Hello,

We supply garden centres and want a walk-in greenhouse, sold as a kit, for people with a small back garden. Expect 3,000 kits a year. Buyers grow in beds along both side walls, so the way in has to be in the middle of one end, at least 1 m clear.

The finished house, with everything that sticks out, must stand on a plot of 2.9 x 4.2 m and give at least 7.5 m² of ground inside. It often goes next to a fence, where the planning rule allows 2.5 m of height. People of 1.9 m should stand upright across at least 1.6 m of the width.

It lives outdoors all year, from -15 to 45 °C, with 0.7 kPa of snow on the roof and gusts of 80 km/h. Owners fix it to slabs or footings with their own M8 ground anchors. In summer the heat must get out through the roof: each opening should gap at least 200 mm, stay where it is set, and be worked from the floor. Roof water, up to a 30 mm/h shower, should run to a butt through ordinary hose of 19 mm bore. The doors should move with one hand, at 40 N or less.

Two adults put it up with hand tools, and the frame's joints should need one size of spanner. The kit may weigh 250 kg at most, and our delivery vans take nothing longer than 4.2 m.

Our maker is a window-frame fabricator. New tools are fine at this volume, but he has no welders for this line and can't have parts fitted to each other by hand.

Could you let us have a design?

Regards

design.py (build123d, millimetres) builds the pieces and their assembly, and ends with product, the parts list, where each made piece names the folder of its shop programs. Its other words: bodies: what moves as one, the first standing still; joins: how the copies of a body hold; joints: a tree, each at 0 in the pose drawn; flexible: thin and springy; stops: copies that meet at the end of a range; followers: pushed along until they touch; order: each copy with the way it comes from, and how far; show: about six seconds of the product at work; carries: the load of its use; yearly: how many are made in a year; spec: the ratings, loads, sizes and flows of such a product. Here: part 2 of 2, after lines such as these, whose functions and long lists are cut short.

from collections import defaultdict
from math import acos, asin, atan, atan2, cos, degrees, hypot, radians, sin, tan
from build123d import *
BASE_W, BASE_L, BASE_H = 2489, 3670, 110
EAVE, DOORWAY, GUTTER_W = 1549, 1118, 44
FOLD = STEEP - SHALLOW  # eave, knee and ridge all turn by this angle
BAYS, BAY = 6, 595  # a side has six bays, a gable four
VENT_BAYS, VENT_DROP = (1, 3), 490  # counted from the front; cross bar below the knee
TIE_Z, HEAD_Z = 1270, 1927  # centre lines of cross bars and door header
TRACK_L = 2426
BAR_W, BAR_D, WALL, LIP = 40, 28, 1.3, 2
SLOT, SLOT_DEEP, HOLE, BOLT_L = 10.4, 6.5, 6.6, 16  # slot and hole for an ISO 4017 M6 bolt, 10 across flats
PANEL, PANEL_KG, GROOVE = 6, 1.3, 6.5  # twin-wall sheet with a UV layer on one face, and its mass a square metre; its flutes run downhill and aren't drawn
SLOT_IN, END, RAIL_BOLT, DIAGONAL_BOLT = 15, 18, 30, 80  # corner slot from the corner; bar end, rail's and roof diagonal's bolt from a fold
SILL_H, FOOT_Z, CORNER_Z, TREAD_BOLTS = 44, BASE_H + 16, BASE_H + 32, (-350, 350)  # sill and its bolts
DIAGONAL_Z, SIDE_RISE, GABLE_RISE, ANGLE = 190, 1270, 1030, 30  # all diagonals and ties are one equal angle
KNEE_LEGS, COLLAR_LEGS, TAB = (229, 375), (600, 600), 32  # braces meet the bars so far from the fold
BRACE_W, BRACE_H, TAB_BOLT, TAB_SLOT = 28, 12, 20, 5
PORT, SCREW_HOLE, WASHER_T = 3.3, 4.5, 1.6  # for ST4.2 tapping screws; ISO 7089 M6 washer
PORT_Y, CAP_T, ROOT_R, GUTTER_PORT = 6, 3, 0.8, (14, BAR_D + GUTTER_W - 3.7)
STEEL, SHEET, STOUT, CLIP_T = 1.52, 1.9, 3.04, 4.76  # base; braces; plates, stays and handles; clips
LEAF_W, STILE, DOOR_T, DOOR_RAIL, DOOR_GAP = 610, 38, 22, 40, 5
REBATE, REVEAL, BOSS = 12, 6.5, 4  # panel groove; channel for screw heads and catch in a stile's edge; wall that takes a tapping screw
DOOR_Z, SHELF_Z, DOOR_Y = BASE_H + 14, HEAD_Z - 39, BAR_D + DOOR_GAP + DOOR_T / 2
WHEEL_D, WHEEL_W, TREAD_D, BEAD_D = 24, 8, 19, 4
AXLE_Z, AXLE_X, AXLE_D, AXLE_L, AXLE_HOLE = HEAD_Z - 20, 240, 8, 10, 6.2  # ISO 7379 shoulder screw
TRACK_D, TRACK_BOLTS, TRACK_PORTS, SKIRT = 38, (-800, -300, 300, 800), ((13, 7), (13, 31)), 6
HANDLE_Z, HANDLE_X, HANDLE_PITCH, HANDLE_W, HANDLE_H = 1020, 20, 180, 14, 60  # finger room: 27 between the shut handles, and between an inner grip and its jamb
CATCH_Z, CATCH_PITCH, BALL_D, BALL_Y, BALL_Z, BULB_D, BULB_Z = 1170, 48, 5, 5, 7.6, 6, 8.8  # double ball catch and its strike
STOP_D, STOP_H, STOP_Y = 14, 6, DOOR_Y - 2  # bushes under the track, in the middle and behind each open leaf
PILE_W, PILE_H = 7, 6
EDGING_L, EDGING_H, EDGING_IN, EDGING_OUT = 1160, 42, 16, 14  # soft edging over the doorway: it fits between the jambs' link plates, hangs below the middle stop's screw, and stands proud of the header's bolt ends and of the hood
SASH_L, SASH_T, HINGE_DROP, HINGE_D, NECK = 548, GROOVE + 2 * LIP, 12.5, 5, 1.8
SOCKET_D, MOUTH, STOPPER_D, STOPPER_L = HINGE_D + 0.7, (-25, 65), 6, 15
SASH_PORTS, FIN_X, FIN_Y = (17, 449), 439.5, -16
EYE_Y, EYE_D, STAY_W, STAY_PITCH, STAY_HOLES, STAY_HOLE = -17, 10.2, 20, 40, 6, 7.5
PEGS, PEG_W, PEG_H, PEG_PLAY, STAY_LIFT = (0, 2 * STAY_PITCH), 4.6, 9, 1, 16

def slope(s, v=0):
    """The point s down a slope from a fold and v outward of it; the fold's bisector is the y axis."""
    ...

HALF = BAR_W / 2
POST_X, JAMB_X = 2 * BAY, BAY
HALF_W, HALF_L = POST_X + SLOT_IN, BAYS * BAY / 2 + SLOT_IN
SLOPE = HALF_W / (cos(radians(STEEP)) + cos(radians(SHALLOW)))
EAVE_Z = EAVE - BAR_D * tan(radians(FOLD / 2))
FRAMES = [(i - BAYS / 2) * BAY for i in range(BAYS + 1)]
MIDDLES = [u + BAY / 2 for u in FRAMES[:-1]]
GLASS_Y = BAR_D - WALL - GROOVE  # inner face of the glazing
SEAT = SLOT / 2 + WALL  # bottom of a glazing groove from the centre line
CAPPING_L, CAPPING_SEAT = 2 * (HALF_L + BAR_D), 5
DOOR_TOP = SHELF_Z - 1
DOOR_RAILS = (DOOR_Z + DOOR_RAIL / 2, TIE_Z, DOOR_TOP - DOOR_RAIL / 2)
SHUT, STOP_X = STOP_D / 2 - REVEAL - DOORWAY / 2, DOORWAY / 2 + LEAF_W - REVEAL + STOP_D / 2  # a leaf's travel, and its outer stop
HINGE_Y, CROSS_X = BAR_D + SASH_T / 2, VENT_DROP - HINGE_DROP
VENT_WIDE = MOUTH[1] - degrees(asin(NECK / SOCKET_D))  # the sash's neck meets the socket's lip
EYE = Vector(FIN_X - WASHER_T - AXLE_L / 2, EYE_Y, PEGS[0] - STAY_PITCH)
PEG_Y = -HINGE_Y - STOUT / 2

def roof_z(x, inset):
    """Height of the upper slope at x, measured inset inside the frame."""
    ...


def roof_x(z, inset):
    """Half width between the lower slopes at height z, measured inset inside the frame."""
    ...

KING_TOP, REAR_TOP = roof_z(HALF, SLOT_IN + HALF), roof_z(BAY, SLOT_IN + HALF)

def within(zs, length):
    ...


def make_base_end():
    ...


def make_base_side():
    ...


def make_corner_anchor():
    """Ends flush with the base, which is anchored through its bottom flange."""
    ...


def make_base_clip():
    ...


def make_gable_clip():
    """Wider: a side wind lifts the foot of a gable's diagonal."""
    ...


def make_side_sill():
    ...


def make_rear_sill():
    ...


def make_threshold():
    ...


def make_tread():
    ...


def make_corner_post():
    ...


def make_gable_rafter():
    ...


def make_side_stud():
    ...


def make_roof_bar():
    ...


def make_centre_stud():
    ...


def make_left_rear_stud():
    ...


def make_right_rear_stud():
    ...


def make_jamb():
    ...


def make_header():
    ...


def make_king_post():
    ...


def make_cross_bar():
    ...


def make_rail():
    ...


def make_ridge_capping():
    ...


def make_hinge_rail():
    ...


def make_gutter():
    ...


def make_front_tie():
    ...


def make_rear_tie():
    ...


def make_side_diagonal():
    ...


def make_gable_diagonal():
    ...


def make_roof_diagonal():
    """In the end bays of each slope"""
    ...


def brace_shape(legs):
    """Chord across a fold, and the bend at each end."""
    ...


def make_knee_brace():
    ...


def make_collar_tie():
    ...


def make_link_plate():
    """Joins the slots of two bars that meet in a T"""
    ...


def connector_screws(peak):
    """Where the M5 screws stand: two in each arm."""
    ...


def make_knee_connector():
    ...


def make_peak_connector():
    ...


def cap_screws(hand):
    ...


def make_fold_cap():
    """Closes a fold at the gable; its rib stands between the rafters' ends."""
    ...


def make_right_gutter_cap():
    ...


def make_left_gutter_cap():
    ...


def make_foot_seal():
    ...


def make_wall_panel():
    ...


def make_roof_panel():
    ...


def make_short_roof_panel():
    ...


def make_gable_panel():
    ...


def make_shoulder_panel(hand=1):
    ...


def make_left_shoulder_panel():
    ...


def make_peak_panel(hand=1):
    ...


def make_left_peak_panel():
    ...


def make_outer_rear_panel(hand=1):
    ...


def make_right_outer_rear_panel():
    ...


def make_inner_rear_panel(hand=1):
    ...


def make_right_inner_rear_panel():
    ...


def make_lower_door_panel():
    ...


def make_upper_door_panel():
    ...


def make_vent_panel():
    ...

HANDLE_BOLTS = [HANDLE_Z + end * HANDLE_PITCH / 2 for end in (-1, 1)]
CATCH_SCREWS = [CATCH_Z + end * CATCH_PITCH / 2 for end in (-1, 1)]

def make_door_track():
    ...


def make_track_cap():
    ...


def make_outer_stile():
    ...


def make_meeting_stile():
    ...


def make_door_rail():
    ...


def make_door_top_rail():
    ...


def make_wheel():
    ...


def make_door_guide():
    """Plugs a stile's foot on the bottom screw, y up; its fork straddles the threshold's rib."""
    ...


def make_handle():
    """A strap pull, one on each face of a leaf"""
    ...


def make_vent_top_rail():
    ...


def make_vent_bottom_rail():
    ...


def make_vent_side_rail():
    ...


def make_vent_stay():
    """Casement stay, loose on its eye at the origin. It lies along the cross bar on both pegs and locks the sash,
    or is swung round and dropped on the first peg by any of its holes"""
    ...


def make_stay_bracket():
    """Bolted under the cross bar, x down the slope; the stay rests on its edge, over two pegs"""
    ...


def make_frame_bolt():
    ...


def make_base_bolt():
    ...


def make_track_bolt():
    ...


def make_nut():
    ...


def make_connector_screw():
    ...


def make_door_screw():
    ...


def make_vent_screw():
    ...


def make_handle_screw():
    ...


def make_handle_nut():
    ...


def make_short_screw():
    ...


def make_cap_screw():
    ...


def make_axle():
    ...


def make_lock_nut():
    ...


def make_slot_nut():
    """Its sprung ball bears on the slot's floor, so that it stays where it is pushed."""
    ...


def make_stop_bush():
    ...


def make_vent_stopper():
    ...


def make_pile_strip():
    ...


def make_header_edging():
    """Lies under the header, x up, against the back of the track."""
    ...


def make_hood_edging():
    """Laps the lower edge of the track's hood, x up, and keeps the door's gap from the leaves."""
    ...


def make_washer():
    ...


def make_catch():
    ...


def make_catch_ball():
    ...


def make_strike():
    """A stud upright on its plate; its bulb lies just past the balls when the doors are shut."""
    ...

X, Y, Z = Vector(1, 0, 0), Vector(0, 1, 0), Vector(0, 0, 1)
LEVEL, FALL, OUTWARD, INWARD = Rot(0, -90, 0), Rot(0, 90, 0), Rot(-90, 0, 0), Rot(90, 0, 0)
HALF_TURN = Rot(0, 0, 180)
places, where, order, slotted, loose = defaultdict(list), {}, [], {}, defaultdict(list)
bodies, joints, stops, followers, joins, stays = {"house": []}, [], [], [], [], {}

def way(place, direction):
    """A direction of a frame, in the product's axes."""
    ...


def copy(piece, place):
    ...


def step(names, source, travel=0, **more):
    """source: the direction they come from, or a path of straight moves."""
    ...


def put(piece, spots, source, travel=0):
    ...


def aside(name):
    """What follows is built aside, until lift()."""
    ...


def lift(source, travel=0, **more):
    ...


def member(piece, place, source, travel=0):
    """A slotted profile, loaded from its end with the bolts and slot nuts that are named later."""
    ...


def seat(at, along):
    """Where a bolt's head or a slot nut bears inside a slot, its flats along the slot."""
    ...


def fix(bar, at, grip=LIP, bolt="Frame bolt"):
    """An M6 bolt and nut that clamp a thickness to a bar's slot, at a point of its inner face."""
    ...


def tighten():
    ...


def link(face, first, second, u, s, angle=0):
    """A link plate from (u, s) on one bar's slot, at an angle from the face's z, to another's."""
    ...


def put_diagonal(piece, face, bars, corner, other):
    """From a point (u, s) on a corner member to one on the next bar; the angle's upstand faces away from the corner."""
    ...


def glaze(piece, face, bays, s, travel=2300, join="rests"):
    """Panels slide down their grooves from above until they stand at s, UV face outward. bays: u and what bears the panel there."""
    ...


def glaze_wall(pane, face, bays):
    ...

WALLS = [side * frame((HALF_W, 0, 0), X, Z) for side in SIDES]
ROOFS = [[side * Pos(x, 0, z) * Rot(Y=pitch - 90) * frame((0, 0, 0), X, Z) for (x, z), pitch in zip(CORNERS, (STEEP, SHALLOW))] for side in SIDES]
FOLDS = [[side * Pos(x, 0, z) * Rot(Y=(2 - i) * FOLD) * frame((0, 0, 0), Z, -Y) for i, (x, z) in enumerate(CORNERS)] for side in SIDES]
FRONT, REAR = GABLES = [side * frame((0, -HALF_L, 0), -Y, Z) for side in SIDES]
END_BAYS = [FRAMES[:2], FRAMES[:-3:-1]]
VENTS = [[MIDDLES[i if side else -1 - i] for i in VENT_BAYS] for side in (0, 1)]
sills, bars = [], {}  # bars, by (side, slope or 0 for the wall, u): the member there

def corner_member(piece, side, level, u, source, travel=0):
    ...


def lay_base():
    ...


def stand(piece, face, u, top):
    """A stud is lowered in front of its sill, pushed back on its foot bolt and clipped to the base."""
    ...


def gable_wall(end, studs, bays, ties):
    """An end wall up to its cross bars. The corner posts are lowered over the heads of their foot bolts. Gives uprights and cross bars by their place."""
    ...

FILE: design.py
def gable_arch(end):
    """Four rafters, joined aside by their connectors and lowered over the panels. Gives the rafters by hand and slope."""
    screws, rafters = [], {}

    def connect(piece, side, fold, source):
        at = FOLDS[side][fold] * Rot(Y=180 * (side != end)) * Pos(Z=HALF_L)
        put(piece, [at * Pos(Z=LIP)], source, 80)
        screws.extend(at * Pos(p) * Rot(X=180) for p in connector_screws(fold == 2))

    aside(f"arch {end + 1}")
    connect("Peak connector", 0, 2, tuple(Z))
    for side in (0, 1):
        for level in (2, 1):
            down = way(ROOFS[side][level - 1], -Z)
            rafters[1 if side != end else -1, level] = corner_member("Gable rafter", side, level, FRAMES[-1 if side == end else 0], down, 80)
            connect("Knee connector", side, level - 1, down)
    lift(tuple(Z), 1000)
    put("Connector screw", screws, way(GABLES[end], -Y), 60)
    return rafters


def build_front():
    bays = [-1.5 * BAY, 1.5 * BAY]
    jambs, across = gable_wall(0, [("Jamb", hand * JAMB_X, HEAD_Z - HALF) for hand in (-1, 1)], bays, ("Front tie", bays))
    tread = member("Tread", FRONT * Pos(Z=BASE_H) * LEVEL, [way(FRONT, Y * 9), (0, 0, 60)])
    for u in TREAD_BOLTS:
        fix(tread, FRONT * Pos(u, 0, CORNER_Z), bolt="Base bolt")
    tighten()
    for pane, u in zip(("Shoulder panel", "Left shoulder panel"), bays):
        glaze(pane, FRONT, {u: [across[u]]}, TIE_Z + SEAT)
    header = member("Header", FRONT * Pos(Z=HEAD_Z) * LEVEL, tuple(Z), 600)
    king = member("King post", FRONT * Pos(Z=(HEAD_Z + HALF + KING_TOP) / 2), tuple(Z), 60)
    link(FRONT, header, king, 0, HEAD_Z)
    for pane, u in (("Peak panel", -BAY), ("Left peak panel", BAY)):
        glaze(pane, FRONT, {u: [header]}, HEAD_Z + SEAT)
    rafters = gable_arch(0)
    for hand in (-1, 1):
        link(FRONT, header, jambs[hand * JAMB_X], hand * JAMB_X, HEAD_Z, 180)
        link(FRONT, rafters[hand, 1], header, hand * roof_x(HEAD_Z, SLOT_IN), HEAD_Z, -90 * hand)
    tighten()


def build_rear():
    bays = within(MIDDLES, BASE_W)
    studs = [("Left rear stud", -BAY, REAR_TOP), ("Centre stud", 0, KING_TOP), ("Right rear stud", BAY, REAR_TOP)]
    uprights, across = gable_wall(1, studs, bays, ("Rear tie", [0]))
    for pane, u in zip(("Outer rear panel", "Inner rear panel", "Right inner rear panel", "Right outer rear panel"), bays):
        glaze(pane, REAR, {u: [across[u]]}, TIE_Z + SEAT)
    rafters = gable_arch(1)
    for hand in (-1, 1):
        link(REAR, rafters[hand, 2], uprights[hand * BAY], hand * BAY, roof_z(BAY, SLOT_IN), 180)
    tighten()


def put_rail(side, level):
    """Carried in through the doorway and bolted at once to slot nuts in both gables."""
    fold = FOLDS[side][level]
    inward = Vector(way(fold, -Y * 100))
    x, _, z = fold.position + inward
    put("Rail", [fold], [tuple(inward), ((250 if x > 0 else -250) - x, 0, 0), (0, 0, 1700 - z), (0, -BASE_L, 0)])
    for u in (FRAMES[0], FRAMES[-1]):
        above = bars[side, level + 1, u] if level < 2 else bars[1 - side, 2, -u]
        for bar, turn in ((bars[side, level, u], 0), (above, 180)):
            at = fold * Pos(Z=u) * Rot(Y=turn) * Rot(Z=-FOLD / 2) * Pos(RAIL_BOLT, 0)
            slotted[bar].append(copy("Slot nut", seat(at, way(where[bar], Z))))
            put("Base bolt", [at * Pos(Y=-LIP) * INWARD], [way(at, -Y * 40), way(fold, -Z * u / 9)])


def build_wall(side):
    wall = WALLS[side]
    for u in FRAMES[1:-1]:
        bars[side, 0, u] = stand("Side stud", wall, u, EAVE_Z - END)
        fix(bars[side, 0, u], wall * Pos(u, 0, EAVE_Z - RAIL_BOLT))
        tighten()
    for post, stud in END_BAYS:
        high, low = DIAGONAL_Z + SIDE_RISE, DIAGONAL_Z
        if side == 1 and post < 0:  # the left front one falls toward its post
            high, low = low, high
        put_diagonal("Side diagonal", wall, (bars[side, 0, post], bars[side, 0, stud]), (post, high), (stud, low))
    glaze_wall("Wall panel", wall, MIDDLES)


def build_roof(side):
    for level, face in enumerate(ROOFS[side], 1):
        for u in FRAMES[1:-1]:
            bars[side, level, u] = member("Roof bar", face * Pos(u, 0, SLOPE / 2), way(face, Y), 60)
            for s in (RAIL_BOLT, SLOPE - RAIL_BOLT):
                fix(bars[side, level, u], face * Pos(u, 0, s))
            tighten()
        for rafter, bar in END_BAYS:
            ends = bars[side, level, rafter], bars[side, level, bar]
            put_diagonal("Roof diagonal", face, ends, (rafter, SLOPE - DIAGONAL_BOLT), (bar, DIAGONAL_BOLT))


def put_braces(piece, legs, fold, lower, upper):
    """Braces across a fold. lower, upper: the members on its two sides, by u along the fold."""
    start = slope(legs[0])
    for u in FRAMES[1:-1]:
        put(piece, [fold * Pos(start) * Pos(Z=u) * Rot(Z=180 - FOLD / 2 + brace_shape(legs)[1])], way(fold, -Y), 60)
        for bar, leg, turn in ((lower[u], legs[0], 0), (upper[u], legs[1], 180)):
            fix(bar, fold * Pos(Z=u) * Rot(Y=turn) * Rot(Z=-FOLD / 2) * Pos(leg + TAB_BOLT, 0), SHEET)
        tighten()


def glaze_roof(side):
    """From the eave upward: each row of panels slides down onto the gutter or hinge rail that is there before it."""
    lower = ROOFS[side][0]

    def row(piece, level, bays, foot):
        return glaze(piece, ROOFS[side][level - 1], {u: [foot, bars[side, level, u - BAY / 2], bars[side, level, u + BAY / 2]] for u in bays}, CAPPING_SEAT, 850)

    gutter, = put("Gutter", [FOLDS[side][0]], tuple(Y), CAPPING_L + 50)
    row("Roof panel", 1, [u for u in MIDDLES if u not in VENTS[side]], gutter)
    for u, pane in zip(VENTS[side], row("Short roof panel", 1, VENTS[side], gutter)):
        bars[side, 1, u] = member("Cross bar", lower * Pos(u, 0, SLOPE - VENT_DROP) * LEVEL, [way(lower, Z * 30), way(lower, Y * 60)])
        joins.append([pane, bars[side, 1, u], "rests"])
        for hand in (-1, 1):
            link(lower, bars[side, 1, u + hand * BAY / 2], bars[side, 1, u], u + hand * BAY / 2, SLOPE - VENT_DROP, -90 * hand)
        tighten()
    rail, = put("Hinge rail", [FOLDS[side][1]], tuple(Y), CAPPING_L + 50)
    row("Roof panel", 2, MIDDLES, rail)
    for u in sorted(VENTS[side], key=lambda u: -(lower * Pos(u, 0)).position.Y):
        hang_vent(lower * Pos(u, HINGE_Y, SLOPE - HINGE_DROP) * FALL, rail, bars[side, 1, u], 1 if side else -1)


def put_axle(at, piece, *onward):
    """A wheel or stay on a shoulder screw, with a washer under the shoulder; at: the face of the fin that carries it.
    onward: the rest of their way out, from under a sash."""
    put("Washer", [at], [way(at, Z * 20), *onward])
    name, = put(piece, [at * Pos(Z=WASHER_T + AXLE_L / 2)], [way(at, Z * 20), *onward])
    put("Axle", [at * Pos(Z=WASHER_T)], [way(at, Z * 30), *onward])
    put("Lock nut", [at * Pos(Z=-LIP) * Rot(X=180)], [way(at, -Z * 8), *onward])
    return name


def put_stopper(at, end, rail):
    """A rubber plug, pushed along the hinge's socket with a screwdriver"""
    stopper, = put("Vent stopper", [Pos(Y=end * (SASH_L + STOPPER_L + 1) / 2) * at], tuple(-Y), CAPPING_L)
    joins.append([stopper, rail, "press"])


def hang_vent(at, rail, cross_bar, up):
    """A sash, threaded open into the hinge rail between two stoppers. Its stay is fitted last, over the bracket's pegs.
    up: the sense in which the stay lifts."""
    put_stopper(at, 1, rail)
    name, known = f"vent {len(places['Vent panel']) + 1}", set(where)
    hinge = {"at": tuple(at.position), "axis": way(at, Z)}
    aside(name)
    put("Vent bottom rail", [at], way(at, X), 30)
    put("Vent panel", [at * Pos(SASH_PORTS[1] - 4, 0) * Rot(Z=90) * Rot(Y=90)], way(at, -X), 30)
    top, = put("Vent top rail", [at], way(at, -X), 30)
    for hand in (-1, 1):
        put("Vent side rail", [at * Pos(sum(SASH_PORTS) / 2, 0, hand * SASH_L / 2) * Rot(Y=-90 * hand)], way(at, Z * hand), 30)
        put("Vent screw", [at * Pos(x, 0, hand * (SASH_L / 2 + REBATE + LIP)) * Rot(X=90 - 90 * hand) for x in SASH_PORTS], way(at, Z * hand), 30)
    lift(tuple(-Y), CAPPING_L, turn={**hinge, "angle": VENT_WIDE - 1})
    bodies[name] = [c for c in where if c not in known]
    put_stopper(at, -1, rail)
    under = at * Pos(CROSS_X, -HINGE_Y)
    bracket, = put("Stay bracket", [under * INWARD], way(at, -Y), 30)
    for z in PEGS:
        fix(cross_bar, under * Pos(Z=z), STOUT)
    tighten()
    known = set(where)
    stay = put_axle(at * Pos(FIN_X, EYE.Y, EYE.Z) * LEVEL, "Vent stay", way(at, -Y * 80))
    bodies[name] += [c for c in where if c not in known and c != stay]
    bodies[name + " stay"], stays[name + " stay"] = [stay], up
    joints.append({"name": name, "type": "hinge", "on": "house", "moves": name, **hinge, "range": [0, VENT_WIDE],
                   "after": {name + " stay.tilt": up * STAY_LIFT}, "holds_by": [bracket, stay]})
    joints.append({"name": name + " stay", "type": "ball", "on": name, "moves": name + " stay", "at": tuple(where[stay].position),
                   "axis": way(at, X), "slack": True})
    stops.append({"joint": name, "at": VENT_WIDE, "between": [top, rail]})


def put_cap(piece, at, screws, source=Z * 30):
    put(piece, [at], [way(at, source)])
    put("Cap screw", [at * Pos(x, y, CAP_T) for x, y in screws], way(at, Z), 30)


def cap_gables():
    """After the doors, which roll in past the gutters' ends."""
    for side, fold in [(0, 2)] + [(side, fold) for side in (0, 1) for fold in (0, 1)]:
        for hand, piece in ((1, "Right gutter cap"), (-1, "Left gutter cap")):
            at = FOLDS[side][fold] * Rot(Y=90 - 90 * hand) * Pos(Z=CAPPING_L / 2)
            if fold:
                put_cap("Fold cap", at, cap_screws(0))
            else:
                put_cap(piece, at, cap_screws(hand), Y * 150)


def put_stop(u, **more):
    at = FRONT * Pos(u, STOP_Y, SHELF_Z) * Rot(X=180)
    bush, = step([copy("Stop bush", at)], tuple(-Z), 20, **more)
    step([copy("Short screw", at * Pos(Z=STOP_H))], tuple(-Z), 25, **more)
    return bush

def hang_door(name, hand, middle_stop):
    """hand is 1 for the left leaf. It rolls in from the track's end, which is then stopped and capped."""
    leaf, known = FRONT * Pos(hand * (DOORWAY + LEAF_W) / 2, DOOR_Y, 0), set(where)
    outward, wheels = way(leaf, X * hand), []
    aside(name)
    for z, pane in zip(DOOR_RAILS, ("Lower door panel", "Upper door panel")):
        rail = put("Door rail", [leaf * Pos(Z=z) * LEVEL], tuple(Z), 30)
        glaze(pane, leaf * Pos(Y=-GLASS_Y - PANEL / 2), {0: rail}, z + DOOR_RAIL / 2 - REBATE, 30)
    put("Door top rail", [leaf * Pos(Z=DOOR_RAILS[2]) * LEVEL], tuple(Z), 30)
    stiles = []
    for piece, edge in (("Meeting stile", -hand), ("Outer stile", hand)):
        at = leaf * Pos(edge * LEAF_W / 2, 0) * Rot(Z=90 + 90 * edge)
        stiles += put(piece, [at * Pos(Z=(DOOR_Z + DOOR_TOP) / 2)], way(at, -X), 30)
        put("Door guide", [at * Pos(REVEAL + BOSS + 0.2, 0, DOOR_Z) * Rot(Z=90) * INWARD], tuple(-Z), 40)
        put("Door screw", [at * Pos(REVEAL, 0, z) * LEVEL for z in DOOR_RAILS], way(at, -X), 55)
    for u in (-AXLE_X, AXLE_X):
        wheels.append(put_axle(leaf * Pos(u, DOOR_T / 2 - LIP, AXLE_Z) * INWARD, "Wheel"))
    latch, front = leaf * Pos(hand * (REVEAL - LEAF_W / 2), 0, CATCH_Z) * Rot(Z=90 * hand) * OUTWARD, way(leaf, Y)
    parts = [copy("Catch" if hand > 0 else "Strike", latch)]
    if hand > 0:
        parts += [copy("Catch ball", latch * Pos(0, end * BALL_Y, BALL_Z)) for end in (-1, 1)]
    step(parts, way(latch, Z), 30)
    put("Short screw", [latch * Pos(0, z - CATCH_Z, 2) for z in CATCH_SCREWS], way(latch, Z), 15)
    lift(outward, LEAF_W + 100)
    grip, reach = leaf * Pos(hand * (HANDLE_X - LEAF_W / 2), 0), DOOR_T / 2 + STOUT
    inside = [way(leaf, -Y * 12), way(leaf, -X * hand * 200)]
    for face, path in ((grip, [way(leaf, Y * 40)]), (grip * HALF_TURN, inside)):
        put("Handle", [face * Pos(0, DOOR_T / 2, HANDLE_Z) * LEVEL], path)
    put("Handle screw", [grip * Pos(0, reach, z) * OUTWARD for z in HANDLE_BOLTS], front, 40)
    put("Handle nut", [grip * Pos(0, -reach, z) * INWARD for z in HANDLE_BOLTS], inside)
    bodies[name] = [c for c in where if c not in known and c not in wheels + parts[1:]]
    end = FRONT * Pos(hand * TRACK_L / 2, BAR_D, HEAD_Z) * LEVEL * Pos(Y=TRACK_D / 2) * Rot(X=90 + 90 * hand) * Pos(Y=-TRACK_D / 2)
    buffer = put_stop(hand * STOP_X, aside={c: way(leaf, X * hand * SHUT / 2) for c in where if c not in known})
    put_cap("Track cap", end, TRACK_PORTS)
    joints.append({"name": name, "type": "slide", "on": "house", "moves": name, "at": tuple(where[wheels[0]].position), "axis": outward, "range": [SHUT, 0]})
    stops.extend([{"joint": name, "at": SHUT, "between": [stiles[0], middle_stop]}, {"joint": name, "at": 0, "between": [stiles[1], buffer]}])
    for wheel in wheels:
        bodies[wheel.lower()] = [wheel]
        joints.append({"name": wheel.lower(), "type": "hinge", "on": name, "moves": wheel.lower(), "at": tuple(where[wheel].position), "axis": front})
    for ball, end in zip(parts[1:], (-1, 1)):
        bodies[ball.lower()] = [ball]
        joints.append({"name": ball.lower(), "type": "slide", "on": name, "moves": ball.lower(), "at": tuple(where[ball].position),
                       "axis": way(latch, Y * end), "range": [0, 1]})
        followers.append({"joint": ball.lower(), "between": [ball, "Strike-1"], "toward": -1})


def fit_doors():
    spots = [FRONT * Pos(u, 0, HEAD_Z) * LEVEL for u in TRACK_BOLTS]
    put("Track bolt", [p * Pos(Y=BAR_D + LIP) * OUTWARD for p in spots], way(FRONT, Y), 40)
    put("Door track", [FRONT * Pos(0, BAR_D, HEAD_Z) * LEVEL], tuple(X), TRACK_L)
    put("Nut", [p * INWARD for p in spots], way(FRONT, -Y), 20)
    strips = put("Pile strip", [FRONT * Pos(hand * (JAMB_X + HALF / 2), BAR_D, DOOR_Z) for hand in (-1, 1)], way(FRONT, Y), 40)
    joins.extend([strip, f"Jamb-{i}", "glue"] for i, strip in enumerate(strips, 1))
    stop = put_stop(0)
    for piece, y, source in (("Header edging", 0, -Y - Z), ("Hood edging", BAR_D + TRACK_D, Y - Z)):
        strip, = put(piece, [FRONT * Pos(0, y, HEAD_Z - HALF) * LEVEL], way(FRONT, source), 60)
        joins.append([strip, "Door track-1", "glue"])
    hang_door("left door", 1, stop)
    hang_door("right door", -1, stop)


lay_base()
build_front()
build_rear()
for side, level in ((0, 0), (1, 0), (0, 1), (1, 1), (0, 2)):
    put_rail(side, level)
for build in (build_wall, build_roof, glaze_roof):
    for side in (0, 1):
        build(side)
put("Ridge capping", [FOLDS[0][2]], tuple(Y), CAPPING_L + 50)
for side in (0, 1):
    put_braces("Knee brace", KNEE_LEGS, FOLDS[side][0], *[{u: bars[side, level, u] for u in FRAMES} for level in (0, 1)])
put_braces("Collar tie", COLLAR_LEGS, FOLDS[0][2], {u: bars[0, 2, u] for u in FRAMES}, {u: bars[1, 2, -u] for u in FRAMES})
fit_doors()
cap_gables()


def placed(piece, shape):
    return [place * shape for place in places[piece]]


if __name__ == "__main__":
    assembly = Compound(children=[
        *placed("Base end", make_base_end()),  # Base end
        *placed("Base side", make_base_side()),  # Base side
        *placed("Corner anchor", make_corner_anchor()),  # Corner anchor
        *placed("Base clip", make_base_clip()),  # Base clip
        *placed("Gable clip", make_gable_clip()),  # Gable clip
        *placed("Side sill", make_side_sill()),  # Side sill
        *placed("Rear sill", make_rear_sill()),  # Rear sill
        *placed("Threshold", make_threshold()),  # Threshold
        *placed("Tread", make_tread()),  # Tread
        *placed("Corner post", make_corner_post()),  # Corner post
        *placed("Gable rafter", make_gable_rafter()),  # Gable rafter
        *placed("Side stud", make_side_stud()),  # Side stud
        *placed("Roof bar", make_roof_bar()),  # Roof bar
        *placed("Centre stud", make_centre_stud()),  # Centre stud
        *placed("Left rear stud", make_left_rear_stud()),  # Left rear stud
        *placed("Right rear stud", make_right_rear_stud()),  # Right rear stud
        *placed("Jamb", make_jamb()),  # Jamb
        *placed("Header", make_header()),  # Header
        *placed("King post", make_king_post()),  # King post
        *placed("Cross bar", make_cross_bar()),  # Cross bar
        *placed("Rail", make_rail()),  # Rail
        *placed("Ridge capping", make_ridge_capping()),  # Ridge capping
        *placed("Hinge rail", make_hinge_rail()),  # Hinge rail
        *placed("Gutter", make_gutter()),  # Gutter
        *placed("Front tie", make_front_tie()),  # Front tie
        *placed("Rear tie", make_rear_tie()),  # Rear tie
        *placed("Side diagonal", make_side_diagonal()),  # Side diagonal
        *placed("Gable diagonal", make_gable_diagonal()),  # Gable diagonal
        *placed("Roof diagonal", make_roof_diagonal()),  # Roof diagonal
        *placed("Knee brace", make_knee_brace()),  # Knee brace
        *placed("Collar tie", make_collar_tie()),  # Collar tie
        *placed("Link plate", make_link_plate()),  # Link plate
        *placed("Knee connector", make_knee_connector()),  # Knee connector
        *placed("Peak connector", make_peak_connector()),  # Peak connector
        *placed("Fold cap", make_fold_cap()),  # Fold cap
        *placed("Right gutter cap", make_right_gutter_cap()),  # Right gutter cap
        *placed("Left gutter cap", make_left_gutter_cap()),  # Left gutter cap
        *placed("Foot seal", make_foot_seal()),  # Foot seal
        *placed("Wall panel", make_wall_panel()),  # Wall panel
        *placed("Roof panel", make_roof_panel()),  # Roof panel
        *placed("Short roof panel", make_short_roof_panel()),  # Short roof panel
        *placed("Gable panel", make_gable_panel()),  # Gable panel
        *placed("Shoulder panel", make_shoulder_panel()),  # Shoulder panel
        *placed("Left shoulder panel", make_left_shoulder_panel()),  # Left shoulder panel
        *placed("Peak panel", make_peak_panel()),  # Peak panel
        *placed("Left peak panel", make_left_peak_panel()),  # Left peak panel
        *placed("Outer rear panel", make_outer_rear_panel()),  # Outer rear panel
        *placed("Right outer rear panel", make_right_outer_rear_panel()),  # Right outer rear panel
        *placed("Inner rear panel", make_inner_rear_panel()),  # Inner rear panel
        *placed("Right inner rear panel", make_right_inner_rear_panel()),  # Right inner rear panel
        *placed("Lower door panel", make_lower_door_panel()),  # Lower door panel
        *placed("Upper door panel", make_upper_door_panel()),  # Upper door panel
        *placed("Vent panel", make_vent_panel()),  # Vent panel
        *placed("Door track", make_door_track()),  # Door track
        *placed("Track cap", make_track_cap()),  # Track cap
        *placed("Outer stile", make_outer_stile()),  # Outer stile
        *placed("Meeting stile", make_meeting_stile()),  # Meeting stile
        *placed("Door rail", make_door_rail()),  # Door rail
        *placed("Door top rail", make_door_top_rail()),  # Door top rail
        *placed("Wheel", make_wheel()),  # Wheel
        *placed("Door guide", make_door_guide()),  # Door guide
        *placed("Handle", make_handle()),  # Handle
        *placed("Vent top rail", make_vent_top_rail()),  # Vent top rail
        *placed("Vent bottom rail", make_vent_bottom_rail()),  # Vent bottom rail
        *placed("Vent side rail", make_vent_side_rail()),  # Vent side rail
        *placed("Vent stay", make_vent_stay()),  # Vent stay
        *placed("Stay bracket", make_stay_bracket()),  # Stay bracket
        *placed("Frame bolt", make_frame_bolt()),  # Frame bolt
        *placed("Base bolt", make_base_bolt()),  # Base bolt
        *placed("Track bolt", make_track_bolt()),  # Track bolt
        *placed("Nut", make_nut()),  # Nut
        *placed("Slot nut", make_slot_nut()),  # Slot nut
        *placed("Connector screw", make_connector_screw()),  # Connector screw
        *placed("Door screw", make_door_screw()),  # Door screw
        *placed("Vent screw", make_vent_screw()),  # Vent screw
        *placed("Handle screw", make_handle_screw()),  # Handle screw
        *placed("Handle nut", make_handle_nut()),  # Handle nut
        *placed("Short screw", make_short_screw()),  # Short screw
        *placed("Cap screw", make_cap_screw()),  # Cap screw
        *placed("Axle", make_axle()),  # Axle
        *placed("Lock nut", make_lock_nut()),  # Lock nut
        *placed("Stop bush", make_stop_bush()),  # Stop bush
        *placed("Vent stopper", make_vent_stopper()),  # Vent stopper
        *placed("Washer", make_washer()),  # Washer
        *placed("Pile strip", make_pile_strip()),  # Pile strip
        *placed("Header edging", make_header_edging()),  # Header edging
        *placed("Hood edging", make_hood_edging()),  # Hood edging
        *placed("Catch", make_catch()),  # Catch
        *placed("Catch ball", make_catch_ball()),  # Catch ball
        *placed("Strike", make_strike()),  # Strike
    ])

PROFILE, PLATE, GALVANISED = "aluminium 6063-T6", "aluminium 5052-H32", "galvanised steel DX51D"
MADE = {
    (GALVANISED, "white paint"): "Base end, Base side, Corner anchor",
    ("structural steel S355", "zinc steel"): "Base clip, Gable clip",  # the cold-forming grade S355MC, which bends at one thickness
    (PROFILE, "black paint"): "Side sill, Rear sill, Threshold, Tread, Corner post, Gable rafter, Side stud, Roof bar, Centre stud, "
        "Left rear stud, Right rear stud, Jamb, Header, King post, Cross bar, Rail, Ridge capping, Hinge rail, Front tie, Rear tie, "
        "Side diagonal, Gable diagonal, Door track, Outer stile, Meeting stile, Door rail, Door top rail, Vent top rail, "
        "Vent bottom rail, Vent side rail",
    (PROFILE, "grey paint"): "Gutter",
    (PROFILE, "aluminium"): "Roof diagonal",
    (PLATE, "aluminium"): "Knee brace, Collar tie, Link plate, Vent stay, Stay bracket",
    (PLATE, "black paint"): "Handle",
    ("aluminium A380", "aluminium"): "Knee connector, Peak connector",
    ("PVC", "black plastic"): "Foot seal",
    ("ASA", "black plastic"): "Fold cap, Track cap",
    ("ASA", "grey plastic"): "Right gutter cap, Left gutter cap",
    ("PA6", "black plastic"): "Door guide",
    ("acetal (POM)", "black plastic"): "Wheel",
    ("PC", "clear"): "Short roof panel, Gable panel, Shoulder panel, Peak panel, Outer rear panel, Inner rear panel, "
        "Left shoulder panel, Left peak panel, Right outer rear panel, Right inner rear panel, "
        "Lower door panel, Upper door panel, Vent panel",  # cut from whole sheets of the same twin-wall
}
STANDARD = {
    "Frame bolt": f"ISO4017 M6x{BOLT_L}", "Base bolt": "ISO4017 M6x10", "Track bolt": "ISO4017 M6x40", "Nut": "ISO4032 M6",
    "Connector screw": "ISO7045 M5x8", "Door screw": "TAPPING 4.2x45", "Vent screw": "TAPPING 4.2x25", "Short screw": "TAPPING 4.2x13",
    "Handle screw": "ISO7045 M4x35", "Handle nut": "ISO10511 M4", "Lock nut": "ISO7040 M6", "Washer": "ISO7089 M6",
}
STAINLESS = {"material": "stainless steel 304", "finish": "stainless steel"}
CATCH = {"bought": "double ball catch 58 mm, frees at 25 N at most", "material": "brass C360", "finish": "brass"}


def twin_wall(pane):
    """The two commonest panes come from the sheet's maker cut to size, as glass does."""
    w, h, _ = pane.bounding_box().size
    return {"bought": f"twin-wall polycarbonate pane {PANEL} mm, {w:.0f} x {h:.0f}", "material": "PC", "finish": "clear", "grams": round(w * h * PANEL_KG / 1000)}


def doors(travel):
    turn = degrees(travel / (TREAD_D / 2))
    return {"left door": travel, "right door": travel, "wheel-1": turn, "wheel-2": turn, "wheel-3": -turn, "wheel-4": -turn}


def vents(angle, lean=0, turn=0, tilt=0):
    """The sashes' angle, and their stays: leant toward the hinge, swung inward, tilted off the pegs."""
    move = {}
    for stay, up in stays.items():
        move |= {stay.removesuffix(" stay"): angle, stay + ".tilt": up * tilt, stay + ".lean": up * lean, stay + ".turn": turn}
    return move


def propped(settle=0):
    """The sash's angle, and its stay's lean and turn, with the last hole over the first peg; settled by the play, its edge bears on the peg."""
    hole, eye, peg = Vector(STAY_HOLES * STAY_PITCH, EYE_Y - PEG_Y), Vector(EYE.X, EYE.Y), Vector(EYE.X - 0.4, PEG_Y)
    reach = hole.length - settle
    chord = reach ** 2 - STAY_PITCH ** 2
    angle = degrees(acos((eye.length ** 2 + peg.length ** 2 - chord) / (2 * eye.length * peg.length))) - eye.get_angle(peg)
    return angle, (peg.rotate(Axis.Z, -angle) - eye).get_angle(-Y), degrees(acos(STAY_PITCH / reach)) - hole.get_angle(X)


VENT_OPEN, STAY_LEAN, STAY_TURN = propped()

product = {
    "name": "Barn-roofed greenhouse kit, 8 x 12 ft",
    "yearly": 3000,
    "pieces": {
        **{name: {"folder": name.lower().replace(" ", "_"), "material": material, "finish": finish, "flexible": material == "PVC"}
           for (material, finish), names in MADE.items() for name in names.split(", ")},
        **{name: {"bought": size, **STAINLESS} for name, size in STANDARD.items()},
        "Wall panel": twin_wall(make_wall_panel()), "Roof panel": twin_wall(make_roof_panel()),
        "Cap screw": {"bought": "countersunk tapping screw ISO 7050 ST4.2x19", **STAINLESS,
                      "threads": [{"male": True, "d": 4.2, "pitch": -1.4, "from": [0, 0, -2], "to": [0, 0, -19]}]},
        "Axle": {"bought": "shoulder screw ISO 7379 8 x 10, M6", **STAINLESS,
                 "threads": [{"male": True, "d": 6, "pitch": 1, "from": [0, 0, 0], "to": [0, 0, -11]}]},
        "Slot nut": {"bought": "M6 slot nut with sprung ball, 10 x 16 x 5", **STAINLESS,
                     "threads": [{"male": False, "d": 6, "pitch": 1, "from": [0, 0, 0], "to": [0, 0, 5]}]},
        "Stop bush": {"bought": f"nylon spacer {STOP_D} x 4.3 x {STOP_H}", "material": "PA6", "finish": "black plastic"},
        "Vent stopper": {"bought": f"EPDM cord {STOPPER_D} mm, {STOPPER_L} long", "material": "rubber EPDM", "finish": "black rubber"},
        "Pile strip": {"bought": f"self-adhesive pile weatherstrip {PILE_W} x {PILE_H}", "material": "felt", "finish": "black felt"},
        # closed-cell foam of 0.13 g/cm3
        "Header edging": {"bought": f"self-adhesive EPDM foam edging, rounded, {EDGING_IN + BAR_D} x {EDGING_H}, {EDGING_L} long",
                          "material": "rubber EPDM", "finish": "black rubber", "grams": 270},
        "Hood edging": {"bought": f"self-adhesive EPDM foam edging, rounded L-section, 20 x {EDGING_H}, {EDGING_L} long",
                        "material": "rubber EPDM", "finish": "black rubber", "grams": 100},
        "Catch": CATCH, "Catch ball": {**CATCH, **STAINLESS}, "Strike": {**CATCH, "bought": "strike plate of the double ball catch 58 mm"},
    },
    # It stands by itself; against wind the owner fixes its base down, with anchors that aren't part of the kit.
    "bodies": bodies, "joins": joins, "joints": joints, "stops": stops, "followers": followers, "order": order,
    "show": [
        {"move": {**doors(SHUT / 2), **vents(0, tilt=STAY_LIFT)}, "seconds": 1},
        {"move": {**doors(SHUT), **vents(VENT_OPEN, tilt=STAY_LIFT)}, "seconds": 1.5},
        {"move": vents(VENT_OPEN, STAY_LEAN + 3, STAY_TURN), "seconds": 1},
        {"move": vents(VENT_OPEN, STAY_LEAN, STAY_TURN), "seconds": 0.3},
        {"move": vents(*propped(PEG_PLAY)), "seconds": 0.2},
        {"move": doors(0), "seconds": 2},
    ],
    "carries": [{"on": [bars[side, 2, u] for side in (0, 1) for u in FRAMES], "newtons": 3900}],  # 0.7 kPa of snow on the upper slopes
    "spec": {"size": [None, None, 2438]},
}
